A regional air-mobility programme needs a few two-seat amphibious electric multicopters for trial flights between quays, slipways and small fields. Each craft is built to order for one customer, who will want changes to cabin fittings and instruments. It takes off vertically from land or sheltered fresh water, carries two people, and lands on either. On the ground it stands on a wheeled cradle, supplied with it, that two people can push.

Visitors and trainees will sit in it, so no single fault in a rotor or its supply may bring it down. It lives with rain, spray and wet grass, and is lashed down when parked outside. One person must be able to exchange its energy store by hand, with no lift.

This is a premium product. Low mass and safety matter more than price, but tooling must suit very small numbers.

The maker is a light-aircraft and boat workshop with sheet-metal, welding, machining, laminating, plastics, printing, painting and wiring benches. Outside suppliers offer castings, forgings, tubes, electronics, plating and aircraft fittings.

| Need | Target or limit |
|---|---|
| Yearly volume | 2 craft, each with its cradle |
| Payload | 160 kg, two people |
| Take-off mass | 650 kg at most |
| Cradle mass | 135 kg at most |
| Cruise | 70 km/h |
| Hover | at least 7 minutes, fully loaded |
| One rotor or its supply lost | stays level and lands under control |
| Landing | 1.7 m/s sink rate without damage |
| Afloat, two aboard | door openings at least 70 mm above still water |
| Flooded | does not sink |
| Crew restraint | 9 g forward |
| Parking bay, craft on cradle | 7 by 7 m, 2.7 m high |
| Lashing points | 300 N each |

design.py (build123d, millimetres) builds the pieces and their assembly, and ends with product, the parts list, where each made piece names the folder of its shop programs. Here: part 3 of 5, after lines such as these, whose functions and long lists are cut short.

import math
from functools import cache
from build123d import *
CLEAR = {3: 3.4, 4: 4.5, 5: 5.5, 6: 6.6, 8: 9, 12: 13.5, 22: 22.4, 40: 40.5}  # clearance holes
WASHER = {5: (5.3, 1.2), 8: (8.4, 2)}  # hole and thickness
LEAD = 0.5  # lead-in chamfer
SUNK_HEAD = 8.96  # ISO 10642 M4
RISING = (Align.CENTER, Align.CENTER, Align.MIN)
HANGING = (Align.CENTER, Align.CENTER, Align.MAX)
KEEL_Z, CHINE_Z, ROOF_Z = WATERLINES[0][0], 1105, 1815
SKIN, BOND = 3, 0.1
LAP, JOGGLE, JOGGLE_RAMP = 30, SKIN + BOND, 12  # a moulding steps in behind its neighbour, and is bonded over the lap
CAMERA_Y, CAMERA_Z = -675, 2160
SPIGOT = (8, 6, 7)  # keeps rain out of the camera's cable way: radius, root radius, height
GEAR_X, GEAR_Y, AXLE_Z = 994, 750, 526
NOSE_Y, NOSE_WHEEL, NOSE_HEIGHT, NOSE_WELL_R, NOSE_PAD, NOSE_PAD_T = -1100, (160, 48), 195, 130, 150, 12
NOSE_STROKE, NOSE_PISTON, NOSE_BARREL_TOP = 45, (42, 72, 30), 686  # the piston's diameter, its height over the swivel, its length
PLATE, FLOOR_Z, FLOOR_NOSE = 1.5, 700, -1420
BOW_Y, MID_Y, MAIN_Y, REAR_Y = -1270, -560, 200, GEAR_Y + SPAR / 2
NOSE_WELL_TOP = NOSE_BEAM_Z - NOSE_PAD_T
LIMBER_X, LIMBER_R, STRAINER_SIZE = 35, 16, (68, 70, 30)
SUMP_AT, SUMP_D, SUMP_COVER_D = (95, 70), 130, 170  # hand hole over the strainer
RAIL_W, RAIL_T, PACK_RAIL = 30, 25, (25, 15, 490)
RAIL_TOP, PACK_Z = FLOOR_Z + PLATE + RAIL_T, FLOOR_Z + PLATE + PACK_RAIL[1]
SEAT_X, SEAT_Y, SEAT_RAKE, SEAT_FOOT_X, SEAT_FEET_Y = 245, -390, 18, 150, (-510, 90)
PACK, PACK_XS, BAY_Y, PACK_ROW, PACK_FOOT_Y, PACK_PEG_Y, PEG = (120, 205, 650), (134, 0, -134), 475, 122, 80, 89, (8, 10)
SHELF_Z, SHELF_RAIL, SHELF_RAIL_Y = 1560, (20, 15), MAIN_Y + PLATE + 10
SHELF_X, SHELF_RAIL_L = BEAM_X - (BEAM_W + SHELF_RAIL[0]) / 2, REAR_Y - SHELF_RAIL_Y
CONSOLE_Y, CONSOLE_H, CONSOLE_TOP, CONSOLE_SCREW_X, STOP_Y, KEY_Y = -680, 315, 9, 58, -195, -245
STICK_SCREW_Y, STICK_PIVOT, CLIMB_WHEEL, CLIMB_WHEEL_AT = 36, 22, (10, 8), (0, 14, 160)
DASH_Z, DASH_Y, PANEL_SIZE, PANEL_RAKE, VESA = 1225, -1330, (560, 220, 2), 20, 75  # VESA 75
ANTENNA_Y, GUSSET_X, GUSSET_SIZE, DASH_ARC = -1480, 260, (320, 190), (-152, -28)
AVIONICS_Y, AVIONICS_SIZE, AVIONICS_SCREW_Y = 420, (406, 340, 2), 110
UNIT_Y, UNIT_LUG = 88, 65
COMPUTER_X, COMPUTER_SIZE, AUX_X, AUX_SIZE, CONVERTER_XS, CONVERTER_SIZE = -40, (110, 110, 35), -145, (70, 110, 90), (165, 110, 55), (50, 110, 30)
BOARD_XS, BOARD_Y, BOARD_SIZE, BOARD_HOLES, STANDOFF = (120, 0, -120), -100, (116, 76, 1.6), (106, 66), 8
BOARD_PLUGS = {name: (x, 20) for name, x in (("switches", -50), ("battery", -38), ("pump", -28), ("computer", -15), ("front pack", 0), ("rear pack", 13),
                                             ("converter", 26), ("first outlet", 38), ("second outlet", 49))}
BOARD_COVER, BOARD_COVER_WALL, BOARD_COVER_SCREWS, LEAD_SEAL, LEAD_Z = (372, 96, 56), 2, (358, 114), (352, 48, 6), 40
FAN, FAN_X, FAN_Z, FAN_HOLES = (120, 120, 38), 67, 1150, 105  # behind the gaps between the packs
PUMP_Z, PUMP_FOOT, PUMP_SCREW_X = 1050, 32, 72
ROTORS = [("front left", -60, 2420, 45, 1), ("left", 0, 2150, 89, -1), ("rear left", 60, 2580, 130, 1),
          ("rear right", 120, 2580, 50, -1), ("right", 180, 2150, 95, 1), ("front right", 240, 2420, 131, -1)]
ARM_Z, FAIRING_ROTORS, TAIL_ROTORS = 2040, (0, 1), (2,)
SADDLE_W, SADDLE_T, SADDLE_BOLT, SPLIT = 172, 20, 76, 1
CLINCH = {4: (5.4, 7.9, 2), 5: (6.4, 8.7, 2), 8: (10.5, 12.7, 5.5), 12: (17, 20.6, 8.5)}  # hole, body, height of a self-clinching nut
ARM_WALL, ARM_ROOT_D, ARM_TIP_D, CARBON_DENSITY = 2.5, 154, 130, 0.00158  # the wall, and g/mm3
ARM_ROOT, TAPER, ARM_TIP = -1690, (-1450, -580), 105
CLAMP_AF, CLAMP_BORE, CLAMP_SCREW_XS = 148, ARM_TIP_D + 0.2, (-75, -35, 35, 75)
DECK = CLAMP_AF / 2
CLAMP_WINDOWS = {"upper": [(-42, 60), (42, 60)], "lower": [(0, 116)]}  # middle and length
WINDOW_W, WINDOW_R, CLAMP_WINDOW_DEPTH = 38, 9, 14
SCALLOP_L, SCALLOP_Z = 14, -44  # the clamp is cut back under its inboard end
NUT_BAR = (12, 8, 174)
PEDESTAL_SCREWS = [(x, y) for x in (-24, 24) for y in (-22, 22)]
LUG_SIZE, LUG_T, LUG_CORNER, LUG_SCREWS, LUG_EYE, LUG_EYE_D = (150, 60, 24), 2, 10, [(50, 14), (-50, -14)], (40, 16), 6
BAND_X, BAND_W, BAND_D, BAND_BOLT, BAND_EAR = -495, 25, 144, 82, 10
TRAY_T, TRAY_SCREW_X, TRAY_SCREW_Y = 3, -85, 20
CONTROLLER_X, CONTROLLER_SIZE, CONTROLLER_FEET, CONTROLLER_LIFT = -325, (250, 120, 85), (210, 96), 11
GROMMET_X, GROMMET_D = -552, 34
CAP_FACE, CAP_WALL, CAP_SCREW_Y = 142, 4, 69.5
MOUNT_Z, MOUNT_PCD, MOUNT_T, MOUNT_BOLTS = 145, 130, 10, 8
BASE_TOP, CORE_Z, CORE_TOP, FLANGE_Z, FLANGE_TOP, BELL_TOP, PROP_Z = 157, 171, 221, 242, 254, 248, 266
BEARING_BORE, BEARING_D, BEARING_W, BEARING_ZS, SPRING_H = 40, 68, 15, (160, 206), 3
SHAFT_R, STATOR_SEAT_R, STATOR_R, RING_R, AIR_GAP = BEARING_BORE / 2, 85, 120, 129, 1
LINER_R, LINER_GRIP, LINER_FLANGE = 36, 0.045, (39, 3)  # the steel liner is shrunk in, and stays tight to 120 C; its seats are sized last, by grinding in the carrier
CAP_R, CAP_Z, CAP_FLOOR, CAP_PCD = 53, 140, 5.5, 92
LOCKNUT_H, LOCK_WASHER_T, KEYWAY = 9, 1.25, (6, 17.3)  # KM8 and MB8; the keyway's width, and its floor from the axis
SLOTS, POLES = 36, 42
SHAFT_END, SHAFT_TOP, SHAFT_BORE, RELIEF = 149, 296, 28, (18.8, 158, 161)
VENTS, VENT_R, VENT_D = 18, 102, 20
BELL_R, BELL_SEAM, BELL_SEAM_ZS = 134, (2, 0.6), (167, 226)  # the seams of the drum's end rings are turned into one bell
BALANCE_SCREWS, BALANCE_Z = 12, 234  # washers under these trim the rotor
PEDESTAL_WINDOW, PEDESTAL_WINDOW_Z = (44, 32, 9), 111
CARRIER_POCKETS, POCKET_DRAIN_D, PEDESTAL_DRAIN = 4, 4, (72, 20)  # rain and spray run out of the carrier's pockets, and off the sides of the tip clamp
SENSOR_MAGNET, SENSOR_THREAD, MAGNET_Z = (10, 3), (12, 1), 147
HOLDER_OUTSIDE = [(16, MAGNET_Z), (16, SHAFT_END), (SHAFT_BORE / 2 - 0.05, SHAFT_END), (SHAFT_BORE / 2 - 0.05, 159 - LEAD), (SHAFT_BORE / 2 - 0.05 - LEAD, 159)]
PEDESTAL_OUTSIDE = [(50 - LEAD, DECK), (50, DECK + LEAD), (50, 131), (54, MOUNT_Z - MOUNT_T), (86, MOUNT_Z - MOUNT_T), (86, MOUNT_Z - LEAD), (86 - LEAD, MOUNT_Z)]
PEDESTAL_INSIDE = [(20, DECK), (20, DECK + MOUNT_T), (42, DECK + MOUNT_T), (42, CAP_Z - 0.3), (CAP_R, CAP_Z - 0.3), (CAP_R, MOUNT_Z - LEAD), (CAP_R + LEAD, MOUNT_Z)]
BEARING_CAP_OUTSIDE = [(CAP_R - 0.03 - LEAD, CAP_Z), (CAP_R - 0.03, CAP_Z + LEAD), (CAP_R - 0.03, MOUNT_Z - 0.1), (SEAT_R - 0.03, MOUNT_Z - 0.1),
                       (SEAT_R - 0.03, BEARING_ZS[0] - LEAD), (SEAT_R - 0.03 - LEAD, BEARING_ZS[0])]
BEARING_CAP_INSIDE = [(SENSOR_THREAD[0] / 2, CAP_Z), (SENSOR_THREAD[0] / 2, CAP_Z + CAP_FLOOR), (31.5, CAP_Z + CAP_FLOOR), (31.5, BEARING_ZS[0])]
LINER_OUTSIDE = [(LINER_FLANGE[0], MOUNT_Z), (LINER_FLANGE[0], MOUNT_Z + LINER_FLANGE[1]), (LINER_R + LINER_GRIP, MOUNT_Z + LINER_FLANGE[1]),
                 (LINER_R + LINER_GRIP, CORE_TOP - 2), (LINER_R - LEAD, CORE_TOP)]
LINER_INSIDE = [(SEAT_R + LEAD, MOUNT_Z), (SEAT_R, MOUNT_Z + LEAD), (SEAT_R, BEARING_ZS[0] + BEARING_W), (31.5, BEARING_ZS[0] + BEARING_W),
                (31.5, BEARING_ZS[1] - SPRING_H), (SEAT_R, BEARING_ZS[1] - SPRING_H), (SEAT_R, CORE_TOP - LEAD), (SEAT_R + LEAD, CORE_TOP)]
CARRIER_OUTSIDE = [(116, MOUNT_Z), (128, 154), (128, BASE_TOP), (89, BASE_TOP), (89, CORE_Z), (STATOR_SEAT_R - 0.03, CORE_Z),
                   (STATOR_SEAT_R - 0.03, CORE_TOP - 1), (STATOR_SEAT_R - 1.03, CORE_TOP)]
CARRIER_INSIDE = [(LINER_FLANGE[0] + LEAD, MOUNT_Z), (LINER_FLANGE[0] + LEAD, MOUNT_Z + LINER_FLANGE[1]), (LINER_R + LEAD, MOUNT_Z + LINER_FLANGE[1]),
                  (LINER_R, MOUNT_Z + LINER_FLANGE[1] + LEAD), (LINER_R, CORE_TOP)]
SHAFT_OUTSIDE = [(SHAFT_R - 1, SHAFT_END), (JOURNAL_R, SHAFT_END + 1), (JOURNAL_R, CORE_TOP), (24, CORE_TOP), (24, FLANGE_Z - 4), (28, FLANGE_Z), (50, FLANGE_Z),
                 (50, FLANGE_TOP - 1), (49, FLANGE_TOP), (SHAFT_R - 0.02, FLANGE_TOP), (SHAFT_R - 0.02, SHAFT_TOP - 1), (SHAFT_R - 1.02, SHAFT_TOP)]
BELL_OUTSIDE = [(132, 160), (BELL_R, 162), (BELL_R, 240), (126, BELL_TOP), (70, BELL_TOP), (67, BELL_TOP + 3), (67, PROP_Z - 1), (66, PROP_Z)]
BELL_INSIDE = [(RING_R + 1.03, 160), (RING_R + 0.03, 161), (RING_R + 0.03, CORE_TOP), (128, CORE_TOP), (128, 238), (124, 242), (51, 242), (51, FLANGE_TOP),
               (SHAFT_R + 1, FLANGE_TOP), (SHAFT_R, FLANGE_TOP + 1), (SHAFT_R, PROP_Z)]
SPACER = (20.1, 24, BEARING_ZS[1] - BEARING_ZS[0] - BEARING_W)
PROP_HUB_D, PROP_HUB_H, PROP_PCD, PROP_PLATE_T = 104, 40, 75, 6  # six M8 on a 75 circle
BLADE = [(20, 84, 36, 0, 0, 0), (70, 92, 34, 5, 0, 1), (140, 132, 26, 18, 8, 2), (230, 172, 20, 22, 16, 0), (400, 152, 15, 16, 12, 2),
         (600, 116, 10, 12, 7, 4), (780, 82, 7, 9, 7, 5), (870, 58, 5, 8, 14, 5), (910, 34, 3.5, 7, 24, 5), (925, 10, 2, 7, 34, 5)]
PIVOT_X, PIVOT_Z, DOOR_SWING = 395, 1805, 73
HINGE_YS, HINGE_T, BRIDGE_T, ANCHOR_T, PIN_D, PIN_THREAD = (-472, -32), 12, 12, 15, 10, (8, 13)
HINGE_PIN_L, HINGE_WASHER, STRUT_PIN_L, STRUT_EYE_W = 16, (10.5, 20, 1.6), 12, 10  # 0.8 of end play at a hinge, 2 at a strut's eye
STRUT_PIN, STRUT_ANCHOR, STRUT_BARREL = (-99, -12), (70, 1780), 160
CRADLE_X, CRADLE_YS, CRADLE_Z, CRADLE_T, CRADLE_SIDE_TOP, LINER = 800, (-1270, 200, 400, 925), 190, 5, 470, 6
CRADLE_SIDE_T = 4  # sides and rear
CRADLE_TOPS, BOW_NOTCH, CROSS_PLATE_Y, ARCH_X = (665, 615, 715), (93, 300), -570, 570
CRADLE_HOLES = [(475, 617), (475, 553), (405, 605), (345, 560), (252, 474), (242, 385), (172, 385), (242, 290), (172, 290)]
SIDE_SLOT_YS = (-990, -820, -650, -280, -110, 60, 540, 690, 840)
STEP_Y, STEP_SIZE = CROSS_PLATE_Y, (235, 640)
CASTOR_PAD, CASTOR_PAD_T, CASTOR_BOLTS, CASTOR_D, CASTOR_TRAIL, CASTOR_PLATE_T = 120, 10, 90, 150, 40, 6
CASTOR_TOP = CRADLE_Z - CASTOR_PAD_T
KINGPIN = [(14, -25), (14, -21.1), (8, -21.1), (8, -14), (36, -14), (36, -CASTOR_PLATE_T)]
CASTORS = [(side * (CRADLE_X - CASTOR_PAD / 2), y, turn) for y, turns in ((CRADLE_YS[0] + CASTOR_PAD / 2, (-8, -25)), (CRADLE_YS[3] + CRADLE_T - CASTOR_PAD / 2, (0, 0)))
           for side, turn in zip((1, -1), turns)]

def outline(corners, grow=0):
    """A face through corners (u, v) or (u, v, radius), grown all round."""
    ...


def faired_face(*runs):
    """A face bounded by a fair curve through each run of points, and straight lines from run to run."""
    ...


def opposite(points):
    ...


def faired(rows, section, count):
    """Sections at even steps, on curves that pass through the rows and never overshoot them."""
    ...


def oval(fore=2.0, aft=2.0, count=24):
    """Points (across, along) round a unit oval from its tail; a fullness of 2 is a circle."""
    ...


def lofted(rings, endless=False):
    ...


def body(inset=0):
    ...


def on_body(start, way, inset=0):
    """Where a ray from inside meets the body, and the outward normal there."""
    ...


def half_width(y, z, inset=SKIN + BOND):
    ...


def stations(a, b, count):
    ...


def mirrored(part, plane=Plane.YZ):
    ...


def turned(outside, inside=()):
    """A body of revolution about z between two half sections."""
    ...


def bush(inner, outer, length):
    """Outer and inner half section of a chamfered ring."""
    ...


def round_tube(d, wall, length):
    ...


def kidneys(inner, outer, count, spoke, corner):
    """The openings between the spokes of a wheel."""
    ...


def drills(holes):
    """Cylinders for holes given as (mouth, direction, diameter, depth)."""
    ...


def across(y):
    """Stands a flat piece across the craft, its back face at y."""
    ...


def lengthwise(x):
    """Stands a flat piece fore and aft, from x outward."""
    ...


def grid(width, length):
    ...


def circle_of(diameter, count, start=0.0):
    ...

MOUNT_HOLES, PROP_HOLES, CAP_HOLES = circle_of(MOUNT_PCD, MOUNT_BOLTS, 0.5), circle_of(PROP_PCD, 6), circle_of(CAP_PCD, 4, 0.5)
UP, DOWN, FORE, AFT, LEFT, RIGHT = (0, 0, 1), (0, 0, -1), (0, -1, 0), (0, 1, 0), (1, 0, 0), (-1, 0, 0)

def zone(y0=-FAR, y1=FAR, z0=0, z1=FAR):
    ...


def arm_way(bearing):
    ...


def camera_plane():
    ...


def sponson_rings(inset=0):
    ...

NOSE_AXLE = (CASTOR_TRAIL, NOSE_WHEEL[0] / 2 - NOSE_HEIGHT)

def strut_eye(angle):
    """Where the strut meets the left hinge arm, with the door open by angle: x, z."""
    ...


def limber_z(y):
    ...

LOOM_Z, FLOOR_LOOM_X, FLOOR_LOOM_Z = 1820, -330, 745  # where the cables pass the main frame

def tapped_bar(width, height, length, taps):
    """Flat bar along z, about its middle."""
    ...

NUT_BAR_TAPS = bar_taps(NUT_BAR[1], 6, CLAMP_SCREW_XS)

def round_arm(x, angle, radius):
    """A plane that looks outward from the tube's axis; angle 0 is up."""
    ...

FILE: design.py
GROMMET_LEADS = {"plus": (4, 5), "minus": (4, -5), "bus": (-6, 4), "earth": (-6, -4)}


def make_grommet():
    with BuildPart() as grommet:
        for radius, outer, inner in ((GROMMET_D / 2 + 4, 3, 0), (GROMMET_D / 2, 0, -ARM_WALL), (GROMMET_D / 2 + 1.5, -ARM_WALL, -ARM_WALL - 2)):
            with BuildPart():
                Cylinder(radius, ARM_TIP_D, align=RISING)
                Cylinder(ARM_TIP_D / 2 + outer, 60, rotation=(0, 90, 0), mode=Mode.INTERSECT)
                Cylinder(ARM_TIP_D / 2 + inner, 60, rotation=(0, 90, 0), mode=Mode.SUBTRACT)
        for name, at in GROMMET_LEADS.items():
            with Locations(at):
                Hole(GLANDS[name][3] / 2, 2 * ARM_TIP_D)
    return grommet.part


CLAMP_HOLES = [((x, side * DECK, 0), (0, -side, 0), CLEAR[6], 10) for x in CLAMP_SCREW_XS for side in (1, -1)]
CLAMP_TAPS = ([((x, y, DECK), DOWN, 8, 15) for x, y in PEDESTAL_SCREWS] + [((TRAY_SCREW_X, y, DECK), DOWN, 5, 14) for y in (TRAY_SCREW_Y, -TRAY_SCREW_Y)]
              + [((x, y, -DECK), UP, 5, 12) for x, y in LUG_SCREWS])
CLAMP_END_TAPS = [((ARM_TIP, y, 0), RIGHT, 4, 11) for y in (CAP_SCREW_Y, -CAP_SCREW_Y)]
CLAMP_END_DRILL = (3.3, 14)

def clamp_windows(row):
    with BuildSketch() as windows:
        for x, length in CLAMP_WINDOWS[row]:
            with Locations((x, 0)):
                RectangleRounded(length, WINDOW_W, WINDOW_R)
    return windows.sketch


def clamp_scallop(side=1):
    """Seen from the side (1), or from the other side and upside down (-1)."""
    end, sole = SCALLOP_L - ARM_TIP, -DECK - 14
    return outline([(x, side * z, WINDOW_R) for x, z in ((end, SCALLOP_Z), (end - 30, SCALLOP_Z), (end - 30, sole), (end, sole))])


def make_tip_clamp():
    with BuildPart() as clamp:
        with BuildSketch(Plane.YZ):
            RegularPolygon(DECK, 8, major_radius=False, rotation=22.5)
            Circle(CLAMP_BORE / 2, mode=Mode.SUBTRACT)
        extrude(amount=ARM_TIP, both=True)
        chamfer(clamp.edges().filter_by(GeomType.CIRCLE), LEAD)
        for angle, row in ((45, "upper"), (-45, "upper"), (135, "lower"), (-135, "lower")):
            extrude(round_arm(0, angle, DECK) * clamp_windows(row), amount=-CLAMP_WINDOW_DEPTH, mode=Mode.SUBTRACT)
        extrude(Plane.XZ * clamp_scallop(), amount=DECK, both=True, mode=Mode.SUBTRACT)
        add(drills(CLAMP_HOLES + CLAMP_TAPS + CLAMP_END_TAPS), mode=Mode.SUBTRACT)
        add(drills([(at, way, *CLAMP_END_DRILL) for at, way, _, _ in CLAMP_END_TAPS]), mode=Mode.SUBTRACT)
    return clamp.part


def make_nut_bar():
    return tapped_bar(*NUT_BAR, NUT_BAR_TAPS)


def make_tie_down_lug():
    length, width, height = LUG_SIZE
    with BuildPart() as lug:
        with BuildSketch(Plane.YZ):
            half = [(width / 2, 0, 2 * LUG_T), (width / 2, height), (width / 2 - LUG_T, height), (width / 2 - LUG_T, LUG_T, LUG_T)]
            add(outline(half + opposite(half)))
        extrude(amount=length / 2, both=True)
        fillet(lug.edges().filter_by(Axis.Y).group_by(Axis.Z)[-1], LUG_CORNER)
        with Locations(*[(x, -y) for x, y in LUG_SCREWS]):
            Hole(CLEAR[5] / 2)
        with Locations(Plane.XZ), Locations(LUG_EYE, (-LUG_EYE[0], LUG_EYE[1])):
            Hole(LUG_EYE_D / 2)
    return lug.part


def band_outline(upper):
    with BuildSketch() as band:
        Circle(BAND_D / 2)
        Rectangle(2 * BAND_BOLT + 18, 2 * BAND_EAR)
        if upper:
            Rectangle(2 * TRAY_SCREW_Y + 20, 2 * DECK)
        fillet([v for v in band.vertices() if abs(Vector(v).length - BAND_D / 2) < 0.01 and v.Y > 1], 5.5)
        Circle(ARM_TIP_D / 2, mode=Mode.SUBTRACT)
        split(bisect_by=Plane.XZ.offset(-SPLIT / 2), keep=Keep.BOTTOM)
    return band.sketch


def band_ear_holes(d):
    return [((x, BAND_EAR, BAND_W / 2), FORE, d, BAND_EAR) for x in (BAND_BOLT, -BAND_BOLT)]


BAND_TAPS = [((x, DECK, BAND_W / 2), FORE, 5, 14) for x in (TRAY_SCREW_Y, -TRAY_SCREW_Y)]


def make_upper_band():
    with BuildPart() as band:
        extrude(band_outline(True), amount=BAND_W)
        add(drills(band_ear_holes(CLEAR[5]) + BAND_TAPS), mode=Mode.SUBTRACT)
    return band.part


def make_lower_band():
    with BuildPart() as band:
        extrude(band_outline(False), amount=BAND_W)
        add(drills(band_ear_holes(5)), mode=Mode.SUBTRACT)
    return band.part


TRAY_SCREWS = [(x, y) for x in (TRAY_SCREW_X, BAND_X) for y in (TRAY_SCREW_Y, -TRAY_SCREW_Y)]
CONTROLLER_SCREWS = [(CONTROLLER_X + x, y) for x, y in grid(*CONTROLLER_FEET)]


def make_controller_tray():
    with BuildPart() as tray:
        with BuildSketch() as plan:
            with Locations(((TRAY_SCREW_X + BAND_X) / 2, 0)):
                Rectangle(TRAY_SCREW_X - BAND_X + BAND_W, 60)
            with Locations((CONTROLLER_X, 0)):
                Rectangle(*CONTROLLER_SIZE[:2])
                with GridLocations(105, 0, 2, 1):
                    Rectangle(85, 70, mode=Mode.SUBTRACT)
            fillet(plan.vertices(), 8)
            with Locations(*TRAY_SCREWS, *CONTROLLER_SCREWS):
                Circle(CLEAR[5] / 2, mode=Mode.SUBTRACT)
        extrude(amount=TRAY_T)
    return tray.part


(THERMISTOR_VENT, *PHASE_VENTS), GLAND_L = circle_of(2 * VENT_R, VENTS)[7:11], 12
# End of the controller, y, z and diameter of each lead
GLANDS = {"plus": (-1, 30, 118, 8), "minus": (-1, -30, 118, 8), "bus": (-1, 12, 136, 5), "earth": (-1, -12, 136, 4), "sensor": (1, 17, PEDESTAL_WINDOW_Z, 4), "thermistor": (-1, 48, 132, 6),
          **{phase: (1, y, 104, 8) for phase, (_, y) in zip("UVW", PHASE_VENTS)}}


def make_controller():
    length, width, height = CONTROLLER_SIZE
    fins = 28
    with BuildPart() as case:
        with Locations((0, 0, CONTROLLER_LIFT)):
            Box(length, width, height - fins, align=RISING)
        chamfer(case.edges().filter_by(Axis.Z), 1)
        with BuildSketch(Plane.XY.offset(CONTROLLER_LIFT + height - fins)), GridLocations(25, 9.75, 10, 13):
            Rectangle(21, 2.5)
        extrude(amount=fins)
        with Locations(*grid(*CONTROLLER_FEET)):
            Cylinder(8, CONTROLLER_LIFT, align=RISING)
            Cylinder(2.5, 10, align=RISING, mode=Mode.SUBTRACT)
        for end, y, z, d in GLANDS.values():
            with Locations((end * length / 2, y, z - DECK - TRAY_T)):
                Cylinder(d, 2 * GLAND_L, rotation=(0, 90, 0))
    return case.part


def make_lead_grommet():
    r, top = VENT_D / 2, BASE_TOP - MOUNT_Z
    return turned([(r + 2, -2), (r + 2, 0), (r, 0), (r, top), (r + 1.5, top), (r - 1, top + 2)], [(4, -2), (4, top + 2)])


def make_end_cap():
    with BuildPart() as cap:
        with Locations(Plane.YZ.offset(ARM_TIP)):
            Cylinder(ARM_TIP_D / 2 + 2, CAP_WALL, align=RISING)
            Cylinder(ARM_TIP_D / 2 - ARM_WALL - 0.3, 10, align=HANGING)
            Cylinder(ARM_TIP_D / 2 - ARM_WALL - 3, 10, align=HANGING, mode=Mode.SUBTRACT)
        with BuildSketch(Plane.YZ.offset(ARM_TIP)), Locations((CAP_SCREW_Y - 2, 0), (2 - CAP_SCREW_Y, 0)):
            RectangleRounded(19, 46, 4)
        extrude(amount=CAP_FACE - ARM_TIP)
        with BuildSketch(Plane.YZ.offset(CAP_FACE)):
            half = [(44, -62, 8), (48, -23, 6), (CAP_SCREW_Y, -23), (CAP_SCREW_Y, 23), (52, 23, 6), (28, 58, 12)]
            add(outline(half + opposite(half)))
        extrude(amount=-CAP_WALL)
        with Locations(((ARM_TIP + CAP_FACE) / 2, 0, -60)):
            Box(CAP_FACE - ARM_TIP, 44, CAP_WALL)
        with Locations(Plane.YZ.offset(CAP_FACE)):
            Hole(CLEAR[22] / 2, 2 * CAP_WALL)
            Hole(4)
            with Locations((CAP_SCREW_Y, 0), (-CAP_SCREW_Y, 0)):
                CounterBoreHole(CLEAR[4] / 2, 4.5, CAP_FACE - ARM_TIP - CAP_WALL)
    return cap.part


def make_navigation_light():
    return turned([(11, -18), (11, 0), (17, 0), (17, 5), (4, 26)])


def make_blanking_plug():
    return turned([(11, -12), (11, 0), (14, 0), (13, 1.5)])


# ======== Motors and propellers
def pedestal_drain():
    with BuildSketch() as slot:
        SlotOverall(*PEDESTAL_DRAIN, rotation=90)
    return slot.sketch


def make_pedestal():
    with BuildPart() as pedestal:
        add(turned(PEDESTAL_OUTSIDE, PEDESTAL_INSIDE))
        for plane in (Plane.YZ, Plane.XZ):
            with BuildSketch(plane), Locations((0, PEDESTAL_WINDOW_Z)):
                RectangleRounded(*PEDESTAL_WINDOW)
            extrude(amount=60, both=True, mode=Mode.SUBTRACT)
        with Locations((0, 0, MOUNT_Z)), Locations(*MOUNT_HOLES, *PEDESTAL_SCREWS):
            Hole(CLEAR[8] / 2)
        extrude(Pos(0, 0, DECK) * pedestal_drain(), amount=MOUNT_T, mode=Mode.SUBTRACT)
    return pedestal.part


def carrier_pockets():
    return kidneys(LINER_R + 6, STATOR_SEAT_R - 3.5, CARRIER_POCKETS, 8, 11)


POCKET_DRAINS = [((x, y, BASE_TOP + POCKET_DRAIN_D / 2 + LEAD), -Vector(x, y).normalized(), POCKET_DRAIN_D, 9) for x, y in circle_of(2 * CARRIER_OUTSIDE[3][0], CARRIER_POCKETS, 0.5)]


def make_stator_carrier():
    with BuildPart() as carrier:
        add(turned(CARRIER_OUTSIDE, CARRIER_INSIDE))
        extrude(Pos(0, 0, BASE_TOP) * carrier_pockets(), amount=CORE_TOP - BASE_TOP, mode=Mode.SUBTRACT)
        with Locations((0, 0, BASE_TOP)):
            with PolarLocations(VENT_R, VENTS):
                Hole(VENT_D / 2)
            with Locations(*MOUNT_HOLES):
                Hole(4)
            with Locations(*CAP_HOLES):
                Hole(2)
        add(drills(POCKET_DRAINS), mode=Mode.SUBTRACT)
    return carrier.part


def make_bearing_liner():
    return turned(LINER_OUTSIDE, LINER_INSIDE)


def make_bearing_spring():
    return round_tube(BEARING_D - 1, 3, SPRING_H)  # its waves are left out


def make_bearing_cap():
    with BuildPart() as cap:
        add(turned(BEARING_CAP_OUTSIDE, BEARING_CAP_INSIDE))  # M12 x 1 for the angle sensor
        with Locations(Plane.YX.offset(-CAP_Z)), Locations(*CAP_HOLES):
            CounterSinkHole(CLEAR[4] / 2, SUNK_HEAD / 2, counter_sink_angle=90)
    return cap.part


def make_motor_shaft():
    with BuildPart() as shaft:
        add(turned(SHAFT_OUTSIDE))  # its lower end is M40 x 1.5, for a KM8 locknut
        add(turned([(SHAFT_R + 1, z) for z in RELIEF[1:]], [(RELIEF[0], z) for z in RELIEF[1:]]), mode=Mode.SUBTRACT)
        with Locations((0, 0, SHAFT_TOP)):
            Hole(SHAFT_BORE / 2)
            with Locations(*PROP_HOLES):
                Hole(4)
        extrude(keyway_plan(), amount=RELIEF[2], mode=Mode.SUBTRACT)
    return shaft.part


def keyway_plan():
    width, floor = KEYWAY
    return outline([(floor, width / 2, 2.1), (floor, -width / 2, 2.1), (floor + 10, -width / 2, 2.1), (floor + 10, width / 2, 2.1)])


def make_lock_washer():
    """Its inner tab lies in the shaft's keyway; one outer tab is bent into a slot of the nut."""
    with BuildPart() as washer:
        with BuildSketch():
            Circle(25)
            with PolarLocations(26, 13):
                Rectangle(6, 5)
            Circle(SHAFT_R + 0.1, mode=Mode.SUBTRACT)
            with Locations((KEYWAY[1] + 3.2, 0)):
                RectangleRounded(6, KEYWAY[0] - 0.2, 2.1)
        extrude(amount=LOCK_WASHER_T)
        with Locations((29 - LOCK_WASHER_T / 2, 0)):
            Box(LOCK_WASHER_T, 5, 6, align=HANGING)
    return washer.part


def make_magnet_holder():
    with BuildPart() as holder:
        add(turned(HOLDER_OUTSIDE))
        with Locations((0, 0, MAGNET_Z)):
            Cylinder(SENSOR_MAGNET[0] / 2 + 0.05, SENSOR_MAGNET[1], align=RISING, mode=Mode.SUBTRACT)
    return holder.part


def make_bearing_spacer():
    return turned(*bush(*SPACER))


def bell_vents():
    return kidneys(76, 116, 6, 22, 9)


BALANCE_WAYS = [arm_way(360 * (k + 0.5) / BALANCE_SCREWS) for k in range(BALANCE_SCREWS)]
BALANCE_TAPS = [(way * BELL_R + Vector(0, 0, BALANCE_Z), -way, 4, 7) for way in BALANCE_WAYS]


def make_rotor_bell():
    with BuildPart() as bell:
        add(turned(BELL_OUTSIDE, BELL_INSIDE))
        for z in BELL_SEAM_ZS:
            add(Pos(0, 0, z) * round_tube(2 * BELL_R + 2, BELL_SEAM[1] + 1, BELL_SEAM[0]), mode=Mode.SUBTRACT)
        add(drills(BALANCE_TAPS), mode=Mode.SUBTRACT)
        extrude(Pos(0, 0, BELL_TOP) * bell_vents(), amount=-10, mode=Mode.SUBTRACT)
        with Locations((0, 0, PROP_Z)), Locations(*PROP_HOLES):
            Hole(CLEAR[8] / 2)
    return bell.part


def make_stator_core():
    with BuildPart() as core:
        with BuildSketch():
            Circle(STATOR_SEAT_R + 10)
            with PolarLocations(105, SLOTS):
                Rectangle(26, 8)
            with PolarLocations(STATOR_R - 1.8, SLOTS):
                Rectangle(3, 17)
            Circle(STATOR_SEAT_R, mode=Mode.SUBTRACT)
        extrude(amount=CORE_TOP - CORE_Z)
    return core.part


def make_stator_winding():
    height = CORE_TOP - CORE_Z
    with BuildPart() as coil:
        with BuildSketch(Plane.YZ.offset(96)), Locations((0, height / 2)):
            chamfer(Rectangle(16, height + 10).vertices(), 3.5)
            Rectangle(8, height, mode=Mode.SUBTRACT)
        extrude(amount=20)
    with BuildPart() as winding:
        add(turned([(108, -9), (108, -4)], [(97, -9), (97, -4)]))  # phase rings
        with PolarLocations(0, SLOTS):
            add(coil.part)
    return winding.part


def make_magnet_ring():
    with BuildPart() as ring:
        with BuildSketch():
            Circle(RING_R)
            Circle(RING_R - 4, mode=Mode.SUBTRACT)
            with PolarLocations(STATOR_R + AIR_GAP + 2.5, POLES):
                Rectangle(5, 15)
        extrude(amount=CORE_TOP - CORE_Z)
    return ring.part


def ball_row(play=0):
    # the balls and their cage as one ring
    return Pos(0, 0, BEARING_W / 3 - play) * round_tube(60 + 2 * play, 6, BEARING_W / 3 + 2 * play)


def make_bearing_inner():
    with BuildPart() as ring:
        add([turned(*bush(SHAFT_R, 25, BEARING_W)), ball_row()])
    return ring.part


def make_bearing_outer():
    with BuildPart() as ring:
        add(turned(*bush(25.03, BEARING_D / 2, BEARING_W)))
        add(ball_row(0.03), mode=Mode.SUBTRACT)
        with Locations((0, 0, 0), (0, 0, BEARING_W)):
            Cylinder(30, 2, mode=Mode.SUBTRACT)  # the seals lie back
    return ring.part


def make_locknut():
    with BuildPart() as nut:
        add(turned([(29, 0), (29, 6.5), (24.8, LOCKNUT_H)], [(SHAFT_R, 0), (SHAFT_R, LOCKNUT_H)]))
        with PolarLocations(29, 4):
            Box(5, 6, 20, mode=Mode.SUBTRACT)
    return nut.part


def make_sensor_magnet():
    return turned([(SENSOR_MAGNET[0] / 2, 0), (SENSOR_MAGNET[0] / 2, SENSOR_MAGNET[1])])


def make_angle_sensor():
    with BuildPart() as sensor:
        Cylinder(6, CAP_FLOOR, align=RISING)
        with BuildSketch():
            RegularPolygon(9.5, 6, major_radius=False, rotation=30)
        extrude(amount=-34)
    return sensor.part


def blade_section(radius, chord, thick, pitch, sweep, rise):
    """A cambered aerofoil whose leading edge looks toward +y."""
    taper = 0.45 * min(pitch / 7, 1)
    return [Vector(0, -v * chord / 2, thick / 2 * u * (1 - taper * v) + 0.06 * taper * chord * (1 - v * v)).rotate(Axis.X, pitch)
            + Vector(radius, -sweep, PROP_HUB_H / 2 + rise) for u, v in oval(count=16)]


@cache
def make_propeller_anticlockwise():
    with BuildPart() as propeller:
        Cylinder(PROP_HUB_D / 2, PROP_HUB_H, align=RISING, rotation=(0, 0, 90))
        with PolarLocations(0, 2):
            add(lofted(faired(BLADE, blade_section, 60)))
        with Locations(Plane.XY.offset(PROP_HUB_H), Plane.YX):
            Cylinder(68, 10, align=RISING, mode=Mode.SUBTRACT)
        Hole(SHAFT_R + 0.03)
        with Locations(*PROP_HOLES):
            Hole(4.15)
    return propeller.part


def make_propeller_clockwise():
    return mirrored(make_propeller_anticlockwise(), Plane.XZ)


def make_pressure_plate():
    with BuildPart() as plate:
        with BuildSketch():
            Circle(PROP_HUB_D / 2 - 1)
            with Locations(*PROP_HOLES):
                Circle(CLEAR[8] / 2, mode=Mode.SUBTRACT)
        extrude(amount=PROP_PLATE_T)
    return plate.part


# ======== Cabin
SEAT_BACK = Plane((0, 0, 70), x_dir=LEFT, z_dir=Vector(FORE).rotate(Axis.X, -SEAT_RAKE))


def make_seat_shell():
    with BuildPart() as seat:
        with BuildSketch(SEAT_BACK):
            half = [(215, -20), (215, 480, 90), (100, 590, 60), (112, 720, 60), (70, 820, 40)]
            add(outline(half + opposite(half)))
            with Locations((0, 595)):
                RectangleRounded(130, 40, 12, mode=Mode.SUBTRACT)  # harness slot
        extrude(amount=-20)
        with BuildSketch(Plane.YZ):
            add(outline([(15, 45), (15, 70), (-480, 110, 10), (-480, 85, 10)]))
        extrude(amount=214, both=True)
        with BuildSketch(Plane.YZ.offset(195), Plane.YZ.offset(-220)):
            add(outline([(20, 40, 20), (150, 470, 20), (40, 420, 60), (-70, 210, 90), (-470, 165, 40), (-470, 80, 10)]))
        extrude(amount=25)
        with BuildSketch(Plane.YZ.offset(SEAT_FOOT_X), Plane.YZ.offset(-SEAT_FOOT_X)):
            toe, heel = SEAT_FEET_Y[0] - RAIL_W / 2, SEAT_FEET_Y[1] + RAIL_W / 2
            Polygon((toe, 0), (heel, 0), (heel, 8), (40, 8), (0, 55), (-440, 92), (-480, 8), (toe, 8), align=None)
        extrude(amount=12, both=True)
        with Locations(*[(x, y) for x in (SEAT_FOOT_X, -SEAT_FOOT_X) for y in SEAT_FEET_Y]):
            Hole(CLEAR[8] / 2, 10)
    return seat.part


def make_seat_cushion():
    with BuildPart() as cushion:
        with BuildSketch(SEAT_BACK):
            half = [(175, 20), (175, 400, 70), (65, 560, 30)]
            add(outline(half + opposite(half)))
        extrude(amount=35, taper=20)
        with BuildSketch(Plane((0, 15, 70), x_dir=LEFT, z_dir=(0, 40, 495))), Locations((0, -250)):
            RectangleRounded(370, 460, 40)
        extrude(amount=45, taper=15)
    return cushion.part


def make_headrest():
    with BuildPart() as pad:
        with BuildSketch(SEAT_BACK):
            half = [(60, 635, 25), (100, 715, 40), (62, 808, 30)]
            add(outline(half + opposite(half)))
        extrude(amount=30, taper=20)
    return pad.part


def make_harness():
    with BuildPart() as straps:
        with BuildSketch(SEAT_BACK.offset(35)):
            half = [(160, 80), (160, 130), (45, 130), (62, 540), (14, 540), (4, 200)]
            add(outline(half + opposite(half)))
        extrude(amount=2)
        with Locations(SEAT_BACK.offset(37)), Locations((0, 115)):
            Cylinder(32, 14, align=RISING)
    return straps.part


CONSOLE_RAIL_Y = SEAT_Y + SEAT_FEET_Y[0] - CONSOLE_Y
CONSOLE_SCREWS = [(side * CONSOLE_SCREW_X, CONSOLE_RAIL_Y) for side in (1, -1)]


def make_console():
    """A narrow column between the seats, screwed to their front rail; its head is open below the switches."""
    nose, front, back, chin, wall = KEY_Y - 27, -170, 58, CONSOLE_H - 70, 3
    with BuildPart() as console:
        with BuildSketch(Plane.YZ):
            toe, heel = CONSOLE_RAIL_Y - RAIL_W / 2, CONSOLE_RAIL_Y + RAIL_W / 2 + 0.5
            Polygon((toe, RAIL_T), (heel, RAIL_T), (heel, 0), (back, 0), (back, 4), (front + 30, 4), (front, RAIL_T + 8), (toe, RAIL_T + 8), align=None)
        extrude(amount=CONSOLE_SCREW_X + 14, both=True)
        for inset, mode in ((0, Mode.ADD), (wall, Mode.SUBTRACT)):
            for width, y, low in ((44, front, 0), (84, nose, chin + inset)):
                with BuildSketch(Plane.XY.offset(low)), Locations((0, (y + back) / 2)):
                    RectangleRounded(width - 2 * inset, back - y - 2 * inset, 16 - inset)
                extrude(amount=CONSOLE_H - CONSOLE_TOP * bool(inset) - low, mode=mode)
        with Locations((0, (STOP_Y + KEY_Y) / 2, chin)):
            Box(56, STOP_Y - KEY_Y + 42, 2 * wall, mode=Mode.SUBTRACT)
        with Locations((0, 0, CONSOLE_H)):
            Hole(22.3, 20)
            with Locations((0, STICK_SCREW_Y), (0, -STICK_SCREW_Y)):
                Hole(1.65, 20)
            with Locations((0, STOP_Y), (0, KEY_Y)):
                Hole(CLEAR[22] / 2, 20)  # 22 mm switch holes
        with Locations(*CONSOLE_SCREWS):
            Hole(CLEAR[8] / 2)
        with BuildSketch(Plane.XZ), Locations((0, FLOOR_LOOM_Z - FLOOR_Z - PLATE)):
            SlotOverall(36, 20)
        extrude(amount=-back - 1, mode=Mode.SUBTRACT)
    return console.part


def make_stick_base():
    with BuildPart() as base:
        add(turned([(22, -50), (22, 0), (29, 0), (29, 4), (20, STICK_PIVOT + 6)]))
        with BuildSketch():
            RectangleRounded(62, 88, 14)
            with Locations((0, STICK_SCREW_Y), (0, -STICK_SCREW_Y)):
                Circle(CLEAR[4] / 2, mode=Mode.SUBTRACT)
        extrude(amount=4)
        with Locations((0, 0, STICK_PIVOT)):
            Sphere(15.05, mode=Mode.SUBTRACT)
    return base.part


def make_stick():
    with BuildPart() as stick:
        Sphere(15)
        add(turned([(6, 0), (6, 40), (22, 44), (22, 50), (14, 56), (17, 110), (15, 135), (21, 150), (19, 170), (10, 176)]))
        with Locations(CLIMB_WHEEL_AT):
            Cylinder(CLIMB_WHEEL[0] + 0.05, CLIMB_WHEEL[1] + 0.1, rotation=(0, 90, 0), mode=Mode.SUBTRACT)
    return stick.part


def make_climb_wheel():
    """Under the thumb: commands climb and sink, and holds the height when it is let go."""
    with BuildPart() as wheel:
        Cylinder(*CLIMB_WHEEL)
        with PolarLocations(CLIMB_WHEEL[0], 16):
            Hole(0.6)
    return wheel.part


def make_dash():
    rim = [tuple(on_body((0, DASH_Y, DASH_Z + PLATE), arm_way(a), 2 * JOGGLE + BOND)[0])[:2] for a in stations(*DASH_ARC, 25)]
    with BuildPart() as dash:
        with BuildSketch():
            add(faired_face(rim, [(PANEL_SIZE[0] / 2 + 20, DASH_Y)], [(-PANEL_SIZE[0] / 2 - 20, DASH_Y)]))
            with Locations((0, ANTENNA_Y)):
                Circle(8, mode=Mode.SUBTRACT)
        extrude(amount=PLATE)
    return dash.part


def make_panel_gusset():
    """Backs the instrument panel."""
    (reach, drop), rake = GUSSET_SIZE, math.tan(math.radians(PANEL_RAKE))
    with BuildPart() as gusset:
        extrude(outline([(PLATE * rake, 0), (-reach, 0), (-reach, -15, 5), (drop * rake - 15, -drop, 5), ((drop + PLATE) * rake, -drop)]), amount=PLATE)
    return gusset.part


def make_instrument_panel():
    with BuildPart() as panel:
        with BuildSketch():
            RectangleRounded(*PANEL_SIZE[:2], 15)
            Circle(12, mode=Mode.SUBTRACT)
            with Locations(*grid(VESA, VESA)):
                Circle(CLEAR[4] / 2, mode=Mode.SUBTRACT)
        extrude(amount=PANEL_SIZE[2])
    return panel.part


def make_display():
    with BuildPart() as display:
        with BuildSketch():
            RectangleRounded(270, 175, 10)
        extrude(amount=28)
        with Locations((0, 0, 28)):
            Box(236, 144, 2, mode=Mode.SUBTRACT)
        with Locations(*grid(VESA, VESA)):
            Hole(2, 12)
    return display.part


def make_stop_switch():
    with BuildPart() as switch:
        add(turned([(11, -40), (11, 0), (28, 0), (28, 34)]))
        add(turned([(25, 4), (25, 34)], [(9, 4), (9, 18), (20, 18), (20, 26), (12, 31), (0, 31), (0, 34)]), mode=Mode.SUBTRACT)  # the button inside its guard
    return switch.part


def make_key_switch():
    with BuildPart() as switch:
        add(turned([(11, -40), (11, 0), (15, 0), (14, 12)]))
        Box(3, 20, 36, align=RISING)
    return switch.part


def make_antenna():
    with BuildPart() as antenna:
        with BuildSketch():
            RectangleRounded(165, 80, 14)
        extrude(amount=55, taper=6)
    return antenna.part


def make_camera():
    with BuildPart() as camera:
        with BuildSketch(Plane.XZ.offset(-CAMERA_Y)), Locations((0, CAMERA_Z)):
            RectangleRounded(46, 36, 6)
        extrude(amount=40, both=True)
        with Locations(Plane.XZ.offset(40 - CAMERA_Y)), Locations((0, CAMERA_Z + 2)):
            Cylinder(10, 8)
        add(body(), mode=Mode.SUBTRACT)
        with Locations(camera_plane()):
            Cylinder(SPIGOT[0] + SPIGOT[1], 2 * SPIGOT[2] + 2, mode=Mode.SUBTRACT)
    return camera.part


# ======== Electrics
def lugged_box(size, lug, lug_width, lug_t, hole):
    """A bought case with a fixing lug fore and aft."""
    with BuildPart() as case:
        Box(*size, align=RISING)
        chamfer(case.edges().filter_by(Axis.Z) + case.edges().group_by(Axis.Z)[-1], 4)
        with BuildSketch():
            RectangleRounded(lug_width, 2 * lug + 3 * hole, 5)
            with Locations((0, lug), (0, -lug)):
                Circle(hole / 2, mode=Mode.SUBTRACT)
        extrude(amount=lug_t)
    return case.part


PACK_SOCKETS = {"plus": (-42, -76), "minus": (-30, -42), "charge": (42, -76), "converter": (30, -42), "control": (42, 20)}


PACK_HALF, PACK_LINK = PACK[2] / 2, (20, 8)  # a half's height; diameter and length of the plugs between the halves
PACK_LINKS = [(-30, -80), (30, -80), (30, 80)]  # two for power and one for data


def pack_peg():
    return turned([(PEG[0] / 2, 0), (PEG[0] / 2, PEG[1] - 3), (PEG[0] / 2 - 2, PEG[1])])


def pack_half():
    """Half of a pack's cells in a case of their own, on two pegs."""
    with BuildPart() as half:
        Box(*PACK[:2], PACK_HALF, align=RISING)
        chamfer(half.edges().filter_by(Axis.Z), 4)
        with Locations(Plane.YX), GridLocations(2 * PACK_FOOT_Y, 0, 2, 1):
            add(pack_peg())
    return half.part


def make_lower_pack_half():
    """Its handle lies in a hollow under the upper half."""
    holes = [((0, side * PACK_FOOT_Y, PACK_HALF), DOWN, PEG[0] + 0.5, PEG[1] + 1) for side in (1, -1)]
    holes += [((x, y, PACK_HALF), DOWN, PACK_LINK[0] + 0.5, PACK_LINK[1] + 1) for x, y in PACK_LINKS]
    with BuildPart() as half:
        add(pack_half())
        with Locations((0, 0, PACK_HALF)):
            Box(70, 104, 40, align=HANGING, mode=Mode.SUBTRACT)
        with Locations((0, 0, PACK_HALF - 2)):
            Box(16, 110, 10, align=HANGING)  # handle
        add(drills(holes), mode=Mode.SUBTRACT)
    return half.part


def make_upper_pack_half():
    """Plugs onto the lower half, and carries the pack's sockets."""
    with BuildPart() as half:
        add(pack_half())
        with Locations(*PACK_LINKS):
            Cylinder(PACK_LINK[0] / 2, PACK_LINK[1], align=HANGING)
        with BuildSketch(Plane.YZ), Locations((0, PACK_HALF)):
            RectangleRounded(124, 76, 14)  # handle
            RectangleRounded(104, 56, 6, mode=Mode.SUBTRACT)
        extrude(amount=8, both=True)
        with Locations((0, 0, PACK_HALF)):
            with Locations((0, PACK_PEG_Y)):
                add(pack_peg())
            with Locations(*PACK_SOCKETS.values()):
                Cylinder(13, 10, align=RISING)
            with Locations((-36, 25)):
                Box(34, 60, 10, align=RISING)  # service plug
    return half.part


def make_flight_computer():
    return lugged_box(COMPUTER_SIZE, UNIT_LUG, 40, 3, CLEAR[5])


def make_auxiliary_battery():
    return lugged_box(AUX_SIZE, UNIT_LUG, 40, 3, CLEAR[5])


def make_converter():
    return lugged_box(CONVERTER_SIZE, UNIT_LUG, 30, 3, CLEAR[5])


def make_fan():
    """Frame, finger guard and hub."""
    with BuildPart() as fan:
        with BuildSketch():
            RectangleRounded(*FAN[:2], 6)
            add(kidneys(26, FAN[0] / 2 - 2, 24, 4, 0.5), mode=Mode.SUBTRACT)
            with Locations(*grid(FAN_HOLES, FAN_HOLES)):
                Circle(CLEAR[4] / 2, mode=Mode.SUBTRACT)
        extrude(amount=FAN[2])
    return fan.part


def make_charge_inlet():
    return turned([(20, -35), (20, 0), (27, 0), (27, 4), (23, 4), (23, 18), (20, 21)])


PUMP_PORTS = {"suction": (35, 18), "delivery": (5, 18), "lead": (-40, 10)}  # x and diameter; they point down


def make_bilge_pump():
    with BuildPart() as pump:
        with BuildSketch():
            RectangleRounded(2 * PUMP_SCREW_X + 20, 30, 6)
            with GridLocations(2 * PUMP_SCREW_X, 0, 2, 1):
                Circle(CLEAR[5] / 2, mode=Mode.SUBTRACT)
        extrude(amount=6)
        with Locations((0, 0, PUMP_FOOT)):
            Cylinder(28, 120, rotation=(0, 90, 0))
        for x, d in PUMP_PORTS.values():
            with Locations((x, 20, PUMP_FOOT)):
                Cylinder(d / 2, 40, rotation=(90, 0, 0))
    return pump.part


def make_strainer():
    with BuildPart() as strainer:
        Box(*STRAINER_SIZE, align=RISING)
        with Locations((0, 0, 6)), GridLocations(0, 8, 1, 7):
            Box(STRAINER_SIZE[0], 3, 8, mode=Mode.SUBTRACT)
        with Locations(Plane.XZ), Locations((0, STRAINER_SIZE[2] / 2, -5)):
            Cylinder(7, STRAINER_SIZE[1], mode=Mode.SUBTRACT)
    return strainer.part


def make_skin_fitting():
    return turned([(11, -25), (11, 0), (17, 0), (15, 3)], [(7, -25), (7, 3)])


UNIT_SCREWS = ([(x, UNIT_Y + y) for x in (COMPUTER_X, AUX_X, *CONVERTER_XS) for y in (UNIT_LUG, -UNIT_LUG)]
               + [(x, BOARD_Y + y) for x, y in grid(*BOARD_COVER_SCREWS)])
BOARD_SCREWS = [(board + x, BOARD_Y + y) for board in BOARD_XS for x, y in grid(*BOARD_HOLES)]
AVIONICS_HOLES = [((x, y, AVIONICS_SIZE[2]), DOWN, d, AVIONICS_SIZE[2]) for spots, d in ((UNIT_SCREWS, CLINCH[5][0]), (BOARD_SCREWS, 4.2)) for x, y in spots]
PUMP_LANE = 2  # the board whose pump plug is used


def make_avionics_tray():
    with BuildPart() as tray:
        with BuildSketch():
            RectangleRounded(*AVIONICS_SIZE[:2], 6)
            with Locations(*grid(2 * SHELF_X, 2 * AVIONICS_SCREW_Y)):
                Circle(CLEAR[6] / 2, mode=Mode.SUBTRACT)
        extrude(amount=AVIONICS_SIZE[2])
        add(drills(AVIONICS_HOLES), mode=Mode.SUBTRACT)
    return tray.part


def make_board_cover():
    """Gives each lacquered board a cell of its own, and lifts off with the leads in place."""
    with BuildPart() as cover:
        with BuildSketch():
            RectangleRounded(*BOARD_COVER[:2], 5)
        extrude(amount=BOARD_COVER[2])
        with BuildSketch(), GridLocations(BOARD_COVER_SCREWS[0], 0, 2, 1):
            RectangleRounded(14, BOARD_COVER_SCREWS[1] + 16, 5)
        extrude(amount=3)
        Box(*[size - 2 * BOARD_COVER_WALL for size in BOARD_COVER[:2]], BOARD_COVER[2] - BOARD_COVER_WALL, align=RISING, mode=Mode.SUBTRACT)
        with GridLocations(BOARD_XS[0], 0, 2, 1):
            Box(BOARD_COVER_WALL, *BOARD_COVER[1:], align=RISING)
        with Locations((0, (BOARD_COVER[1] - LEAD_SEAL[2]) / 2)):
            Box(LEAD_SEAL[0], LEAD_SEAL[2], LEAD_SEAL[1], align=RISING, mode=Mode.SUBTRACT)
        with Locations(*grid(*BOARD_COVER_SCREWS)):
            Hole(CLEAR[5] / 2)
    return cover.part

def make_lead_seal():
    """Grips the boards' leads where they leave the cover."""
    with BuildPart() as seal:
        with BuildSketch():
            Rectangle(*LEAD_SEAL[:2], align=(Align.CENTER, Align.MIN))
            with Locations(*[(board + x, LEAD_Z) for lane, board in enumerate(BOARD_XS) for name, (x, _) in BOARD_PLUGS.items() if name != "pump" or lane == PUMP_LANE]):
                Circle(2.5, mode=Mode.SUBTRACT)
        extrude(amount=LEAD_SEAL[2])
    return seal.part


def make_safety_board():
    with BuildPart() as board:
        with BuildSketch():
            Rectangle(*BOARD_SIZE[:2])
            with Locations(*grid(*BOARD_HOLES)):
                Circle(1.6, mode=Mode.SUBTRACT)
        extrude(amount=BOARD_SIZE[2])
    return board.part


# ======== Cradle
def cradle_bed(k, drop=0):
    """The hull's line on the left half of cross plate k, lowered square to itself by drop."""
    y = CRADLE_YS[k] + (0 if k else CRADLE_T)
    low = on_body((100, y, FLOOR_Z), DOWN)[0].Z if k else KEEL_Z + 15
    line = [Vector(half_width(y, z, 0), z) for z in stations(low, CRADLE_TOPS[k], 18)]
    return [tuple(p + (line[min(i + 1, len(line) - 1)] - line[max(i - 1, 0)]).normalized().rotate(Axis.Z, -90) * drop)[:2] for i, p in enumerate(line)]


def cradle_plate(k, notch, windows, holes=(), arch=()):
    """windows: x, z, width, height and corner radius on the left half."""
    bed = cradle_bed(k, LINER)
    runs = [[notch], bed, arch or [(CRADLE_X, bed[-1][1])], [(CRADLE_X, CRADLE_Z)]]
    with BuildPart() as plate:
        with BuildSketch() as face:
            add(faired_face(*runs, *[opposite(run) for run in reversed(runs)]))
            if not arch:
                fillet([v for v in face.vertices() if abs(v.X) > CRADLE_X - 1 and v.Y > CRADLE_SIDE_TOP], 30)
            for x, z, *size in windows:
                with Locations((x, z), (-x, z)):
                    RectangleRounded(*size, mode=Mode.SUBTRACT)
            for x, z in holes:
                with Locations((x, z), (-x, z)):
                    Circle(20, mode=Mode.SUBTRACT)
            if k:
                with Locations((CRADLE_X, CRADLE_Z), (-CRADLE_X, CRADLE_Z)):
                    Rectangle(2 * CRADLE_T, 2 * (CRADLE_SIDE_TOP - CRADLE_Z), mode=Mode.SUBTRACT)
        extrude(amount=CRADLE_T)
    return plate.part


def make_cradle_front():
    return cradle_plate(0, BOW_NOTCH, [(626, 441, 214, 348, 60), (370, 399, 156, 264, 65)], CRADLE_HOLES)


def make_cradle_middle():
    return cradle_plate(1, (80, 400), [(628, 420, 222, 310, 50), (370, 375, 170, 220, 60)], CRADLE_HOLES[5:])


def make_cradle_horn():
    """Curves up into the arch under each sponson."""
    sponson = lofted(sponson_rings())
    arch = [(x, min(hit.Z for hit, _ in sponson.find_intersection_points(Axis((x, CRADLE_YS[2] + CRADLE_T, 0), UP))) - LINER) for x in stations(ARCH_X, CRADLE_X, 12)]
    return cradle_plate(2, (80, 400), [(650, 605, 180, 275, 70), (630, 330, 200, 130, 50), (370, 375, 170, 220, 60)], [(500, 580), (660, 800)], arch)


def make_cradle_cross():
    """Under the steps; its notch clears the keel."""
    top = CRADLE_SIDE_TOP - CRADLE_T
    half = [(BOW_NOTCH[0], 330, 20), (230, top, 20), (CRADLE_X - CRADLE_T, top), (CRADLE_X - CRADLE_T, CRADLE_Z)]
    with BuildPart() as plate:
        with BuildSketch():
            add(outline(half + opposite(half)))
            with Locations(*[(side * x, 340) for side in (1, -1) for x in (365, 630)]):
                RectangleRounded(185, 150, 60, mode=Mode.SUBTRACT)
        extrude(amount=CRADLE_T)
    return plate.part


def liner(k):
    with BuildPart() as strip:
        extrude(faired_face(cradle_bed(k), cradle_bed(k, LINER)[::-1]), amount=CRADLE_T)
    return strip.part


def make_front_liner():
    return liner(0)


def make_notch_liner():
    """Carries the front plate's edging on round the notch under the bow pad."""
    corner, lip = Vector(BOW_NOTCH), Vector(cradle_bed(0, LINER)[0])
    half = [BOW_NOTCH, tuple(corner + (lip - corner) * 2)[:2]]
    with BuildPart() as strip:
        with BuildSketch():
            add(outline(half + opposite(half)))
            add([outline(half + opposite(half), -LINER), zone(z0=round(lip.Y) - 4)], mode=Mode.SUBTRACT)
        extrude(amount=CRADLE_T)
    return strip.part


def make_middle_liner():
    return liner(1)


def make_horn_liner():
    return liner(2)


def make_cradle_rear():
    with BuildPart() as plate:
        with BuildSketch():
            add(zone(-CRADLE_X, CRADLE_X, CRADLE_Z, CRADLE_SIDE_TOP))
            with Locations((0, (CRADLE_Z + CRADLE_SIDE_TOP) / 2)), GridLocations(380, 0, 4, 1):
                RectangleRounded(290, 130, 50, mode=Mode.SUBTRACT)
        extrude(amount=CRADLE_SIDE_T)
    return plate.part


def make_cradle_side():
    with BuildPart() as plate:
        with BuildSketch():
            add(zone(CRADLE_YS[0] + CRADLE_T, CRADLE_YS[3], CRADLE_Z, CRADLE_SIDE_TOP))
            for y in SIDE_SLOT_YS:
                SlotArc(Edge.make_three_point_arc((y, 432), (y - 38, 355), (y - 112, 300)), 24, mode=Mode.SUBTRACT)
        extrude(amount=CRADLE_SIDE_T)
    return plate.part


def make_step():
    with BuildPart() as step:
        with BuildSketch():
            RectangleRounded(*STEP_SIZE, 5)
            with GridLocations(50, 70, 4, 8):
                Circle(7, mode=Mode.SUBTRACT)
        extrude(amount=CRADLE_T)
    return step.part


def make_step_bearer():
    with BuildPart() as bearer:
        extrude(outline([(0, 0), (0, -45), (STEP_SIZE[0] - 5, -20, 5), (STEP_SIZE[0] - 5, 0)]), amount=CRADLE_T)
    return bearer.part


CASTOR_TAPS = [((x, y, CASTOR_PAD_T), DOWN, 8, CASTOR_PAD_T) for x, y in grid(CASTOR_BOLTS, CASTOR_BOLTS)]


def make_castor_pad():
    with BuildPart() as pad:
        with BuildSketch():
            RectangleRounded(CASTOR_PAD, CASTOR_PAD, 4)
        extrude(amount=CASTOR_PAD_T)
        add(drills(CASTOR_TAPS), mode=Mode.SUBTRACT)
    return pad.part


def castor_flange():
    with BuildSketch() as flange:
        RectangleRounded(112, 112, 10)
        with Locations(*grid(CASTOR_BOLTS, CASTOR_BOLTS)):
            Circle(CLEAR[8] / 2, mode=Mode.SUBTRACT)
    return flange.sketch


def make_castor_plate():
    with BuildPart() as plate:
        extrude(castor_flange(), amount=-CASTOR_PLATE_T)
        add(turned(KINGPIN))
    return plate.part


def castor_fork(axle):
    with BuildPart() as fork:
        with BuildSketch(Plane.YZ):
            add(outline([(-38, -14), (-38, -30, 10), (axle[0] - 12, axle[1] - 16, 14), (axle[0] + 20, axle[1] - 16, 14), (42, -14)]))
        extrude(amount=31, both=True)
        with Locations((0, 0, -21)):
            Box(52, 200, 200, align=HANGING, mode=Mode.SUBTRACT)
        Hole(8.05, 30)
        with Locations(Plane.YZ), Locations(axle):
            Cylinder(8, 76)
    return fork.part


def make_castor_fork():
    with BuildPart() as fork:
        add(castor_fork((CASTOR_TRAIL, CASTOR_D / 2 - CASTOR_TOP)))
        with BuildSketch(Plane.YZ):
            Polygon((40, -14), (40, -20), (100, -28), (140, -62), (144, -58), (103, -22), align=None)  # the brake pedal rocks inside the unit
        extrude(amount=14, both=True)
    return fork.part


def make_castor_wheel():
    with BuildPart() as wheel:
        Cylinder(CASTOR_D / 2, 48)
        fillet(wheel.edges().filter_by(GeomType.CIRCLE), 12)
        Hole(55)
    return wheel.part


def make_castor_hub():
    half = [(16, 25.8), (20, 14), (48, 14), (51, 22), (55, 22)]
    return turned([(r, -z) for r, z in half] + half[::-1], [(8.05, -25.8), (8.05, 25.8)])


# ======== Standard parts
SOCKET = {3: (5.5, 2.5), 4: (7, 3), 5: (8.5, 4), 6: (10, 5), 8: (13, 6), 12: (18, 10)}  # head and key of ISO 4762
BUTTON = {4: (7.6, 2.2, 2.5), 6: (10.5, 3.3, 4)}  # head, its height and key of ISO 7380


def socket_screw(section, key):
    top = section[-1][1]
    with BuildPart() as screw:
        add(turned(section))
        with BuildSketch(Plane.XY.offset(top)):
            RegularPolygon(key / 2, 6, major_radius=False)
        extrude(amount=-0.55 * top, mode=Mode.SUBTRACT)
    return screw.part


def shank(d, length):
    return [(d * 0.4, -length), (d / 2, d / 10 - length), (d / 2, 0)]


@cache
def cap_screw(d, length):
    head, key = SOCKET[d]
    return socket_screw([*shank(d, length), (head / 2, 0), (head / 2, 0.9 * d), (head / 2 - d / 10, d)], key)


def button_screw(length, d=6):
    head, height, key = BUTTON[d]
    return socket_screw([*shank(d, length), *[(r * head / 2, z * height) for r, z in ((1, 0), (1, 0.15), (0.9, 0.4), (0.7, 0.73), (0.48, 1))]], key)


def sunk_screw(length):
    """ISO 10642 M4."""
    with BuildPart() as screw:
        add(turned([*shank(4, length)[:2], (2, 2 - SUNK_HEAD / 2), (SUNK_HEAD / 2, 0)]))
        with BuildSketch():
            RegularPolygon(1.25, 6, major_radius=False)
        extrude(amount=-1.8, mode=Mode.SUBTRACT)
    return screw.part


def shoulder_screw(seat):
    d, length = PIN_THREAD
    return socket_screw([(d / 2, -seat - length), (d / 2, -seat), (PIN_D / 2 - 0.02, -seat), (PIN_D / 2 - 0.02, 0), (8, 0), (8, 7)], 5)


def tapping_screw(length):
    return socket_screw([(0.4, -length), (2.1, 3.4 - length), (2.1, 0), (4, 0), (4, 2), (2.6, 3.5)], 2.5)


def hexagon_bolt(length):
    with BuildPart() as bolt:
        add(turned(shank(8, length)))
        with BuildSketch():
            RegularPolygon(6.5, 6, major_radius=False)
        extrude(amount=5.3)
    return bolt.part


def hexagon_nut(d, flats, height):
    with BuildPart() as nut:
        with BuildSketch():
            RegularPolygon(flats / 2, 6, major_radius=False)
            Circle(d / 2, mode=Mode.SUBTRACT)
        extrude(amount=height)
    return nut.part


def nylon_nut(d, flats, height, top):
    with BuildPart() as nut:
        add(hexagon_nut(d, flats, height))
        add(turned([(0.7 * d, height), (0.6 * d, top)], [(d / 2, height), (d / 2, top)]))  # nylon insert
    return nut.part


def wide_washer(d):
    """ISO 7093."""
    hole, thickness = WASHER[d]
    with BuildPart() as washer:
        Cylinder(1.5 * d, thickness, align=RISING)
        Hole(hole / 2)
    return washer.part


def clinch_nut(d, spigot, knurl=0):
    hole, outside, height = CLINCH[d]
    return turned([((hole + knurl) / 2, -spigot), ((hole + knurl) / 2, 0), (outside / 2, 0), (outside / 2, height)], [(d / 2, -spigot), (d / 2, height)])


def make_standoff():
    return turned([(2.1, 0), (2.1, STANDOFF)], [(1.5, 0), (1.5, STANDOFF)])


# ======== Places
FLIP, HOME, SIDES = Rot(180, 0, 0), Location(), (1, -1)
SPOKES = [Rot(0, 0, rotor[1]) * Pos(0, 0, ARM_Z) for rotor in ROTORS]
ARMS = [spoke * Pos(rotor[2], 0, 0) for spoke, rotor in zip(SPOKES, ROTORS)]
SPINNERS = [arm * Rot(0, 0, rotor[3] - rotor[1]) for arm, rotor in zip(ARMS, ROTORS)]
OPENED = {1: DOOR_SWING, -1: 0}
DOORS = {side: Pos(side * PIVOT_X, 0, PIVOT_Z) * Rot(0, -side * OPENED[side], 0) * Pos(-side * PIVOT_X, 0, -PIVOT_Z) for side in SIDES}
STRUT_Y = HINGE_YS[0] + ANCHOR_T + STRUT_EYE_W / 2 + 0.5
PANEL = Plane((0, DASH_Y, DASH_Z + PLATE), x_dir=RIGHT, z_dir=Vector(AFT).rotate(Axis.X, PANEL_RAKE)).location * Pos(0, 5 - PANEL_SIZE[1] / 2, 0)
STICK = Pos(0, CONSOLE_Y, FLOOR_Z + PLATE + CONSOLE_H)
AVIONICS = Pos(0, AVIONICS_Y, SHELF_Z + AVIONICS_SIZE[2])
COMPUTER, AUXILIARY, *CONVERTERS = (AVIONICS * Pos(x, UNIT_Y) for x in (COMPUTER_X, AUX_X, *CONVERTER_XS))
BOARDS = [Pos(x, AVIONICS_Y + BOARD_Y, SHELF_Z + STANDOFF) for x in BOARD_XS]
SEATS = [Pos(side * SEAT_X, SEAT_Y, RAIL_TOP) for side in SIDES]
PACKS = [Pos(x, BAY_Y, PACK_Z) * Rot(0, 0, turn) * Pos(0, -PACK_ROW) for turn in (0, 180) for x in PACK_XS]
GEAR = [Pos(side * GEAR_X, GEAR_Y) for side in SIDES]
AXLES = [Pos(side * GEAR_X, GEAR_Y, AXLE_Z) * lengthwise(0) for side in SIDES]
CASTOR_PLATES = [Pos(x, y, CASTOR_TOP) for x, y, _ in CASTORS]
CASTOR_FORKS = [plate * Rot(0, 0, castor[2]) for plate, castor in zip(CASTOR_PLATES, CASTORS)]
CASTOR_AXLES = [fork * Pos(0, CASTOR_TRAIL, CASTOR_D / 2 - CASTOR_TOP) * lengthwise(0) for fork in CASTOR_FORKS]
NOSE_LEG = Pos(0, NOSE_Y, NOSE_WELL_TOP)
NOSE_CASTOR = NOSE_LEG * Pos(0, 0, -NOSE_STROKE)
NOSE_HUB = NOSE_CASTOR * Pos(0, *NOSE_AXLE) * lengthwise(0)


def handed(side, y, thickness=0):
    """Stands a flat piece across the craft about y, turned round for the right side."""
    return Pos(0, y, 0) * Rot(0, 0, 90 - 90 * side) * across(thickness / 2)


def strut_place(side, at_eye):
    eye, anchor = strut_eye(OPENED[side]), Vector(*STRUT_ANCHOR)
    return handed(side, STRUT_Y) * Plane(eye if at_eye else anchor, x_dir=eye - anchor, z_dir=UP).location


def astern(x, z, out=0):
    """On the rear frame's aft face; z points aft and y down."""
    return Pos(x, REAR_Y + PLATE + out, z) * Rot(-90, 0, 0)


def strainer_place():
    return Pos((PLATE + STRAINER_SIZE[0]) / 2, SUMP_AT[1], limber_z(SUMP_AT[1]) - 3)


def each(piece, frames, spots=(HOME,)):
    return [frame * spot * piece for frame in frames for spot in spots]
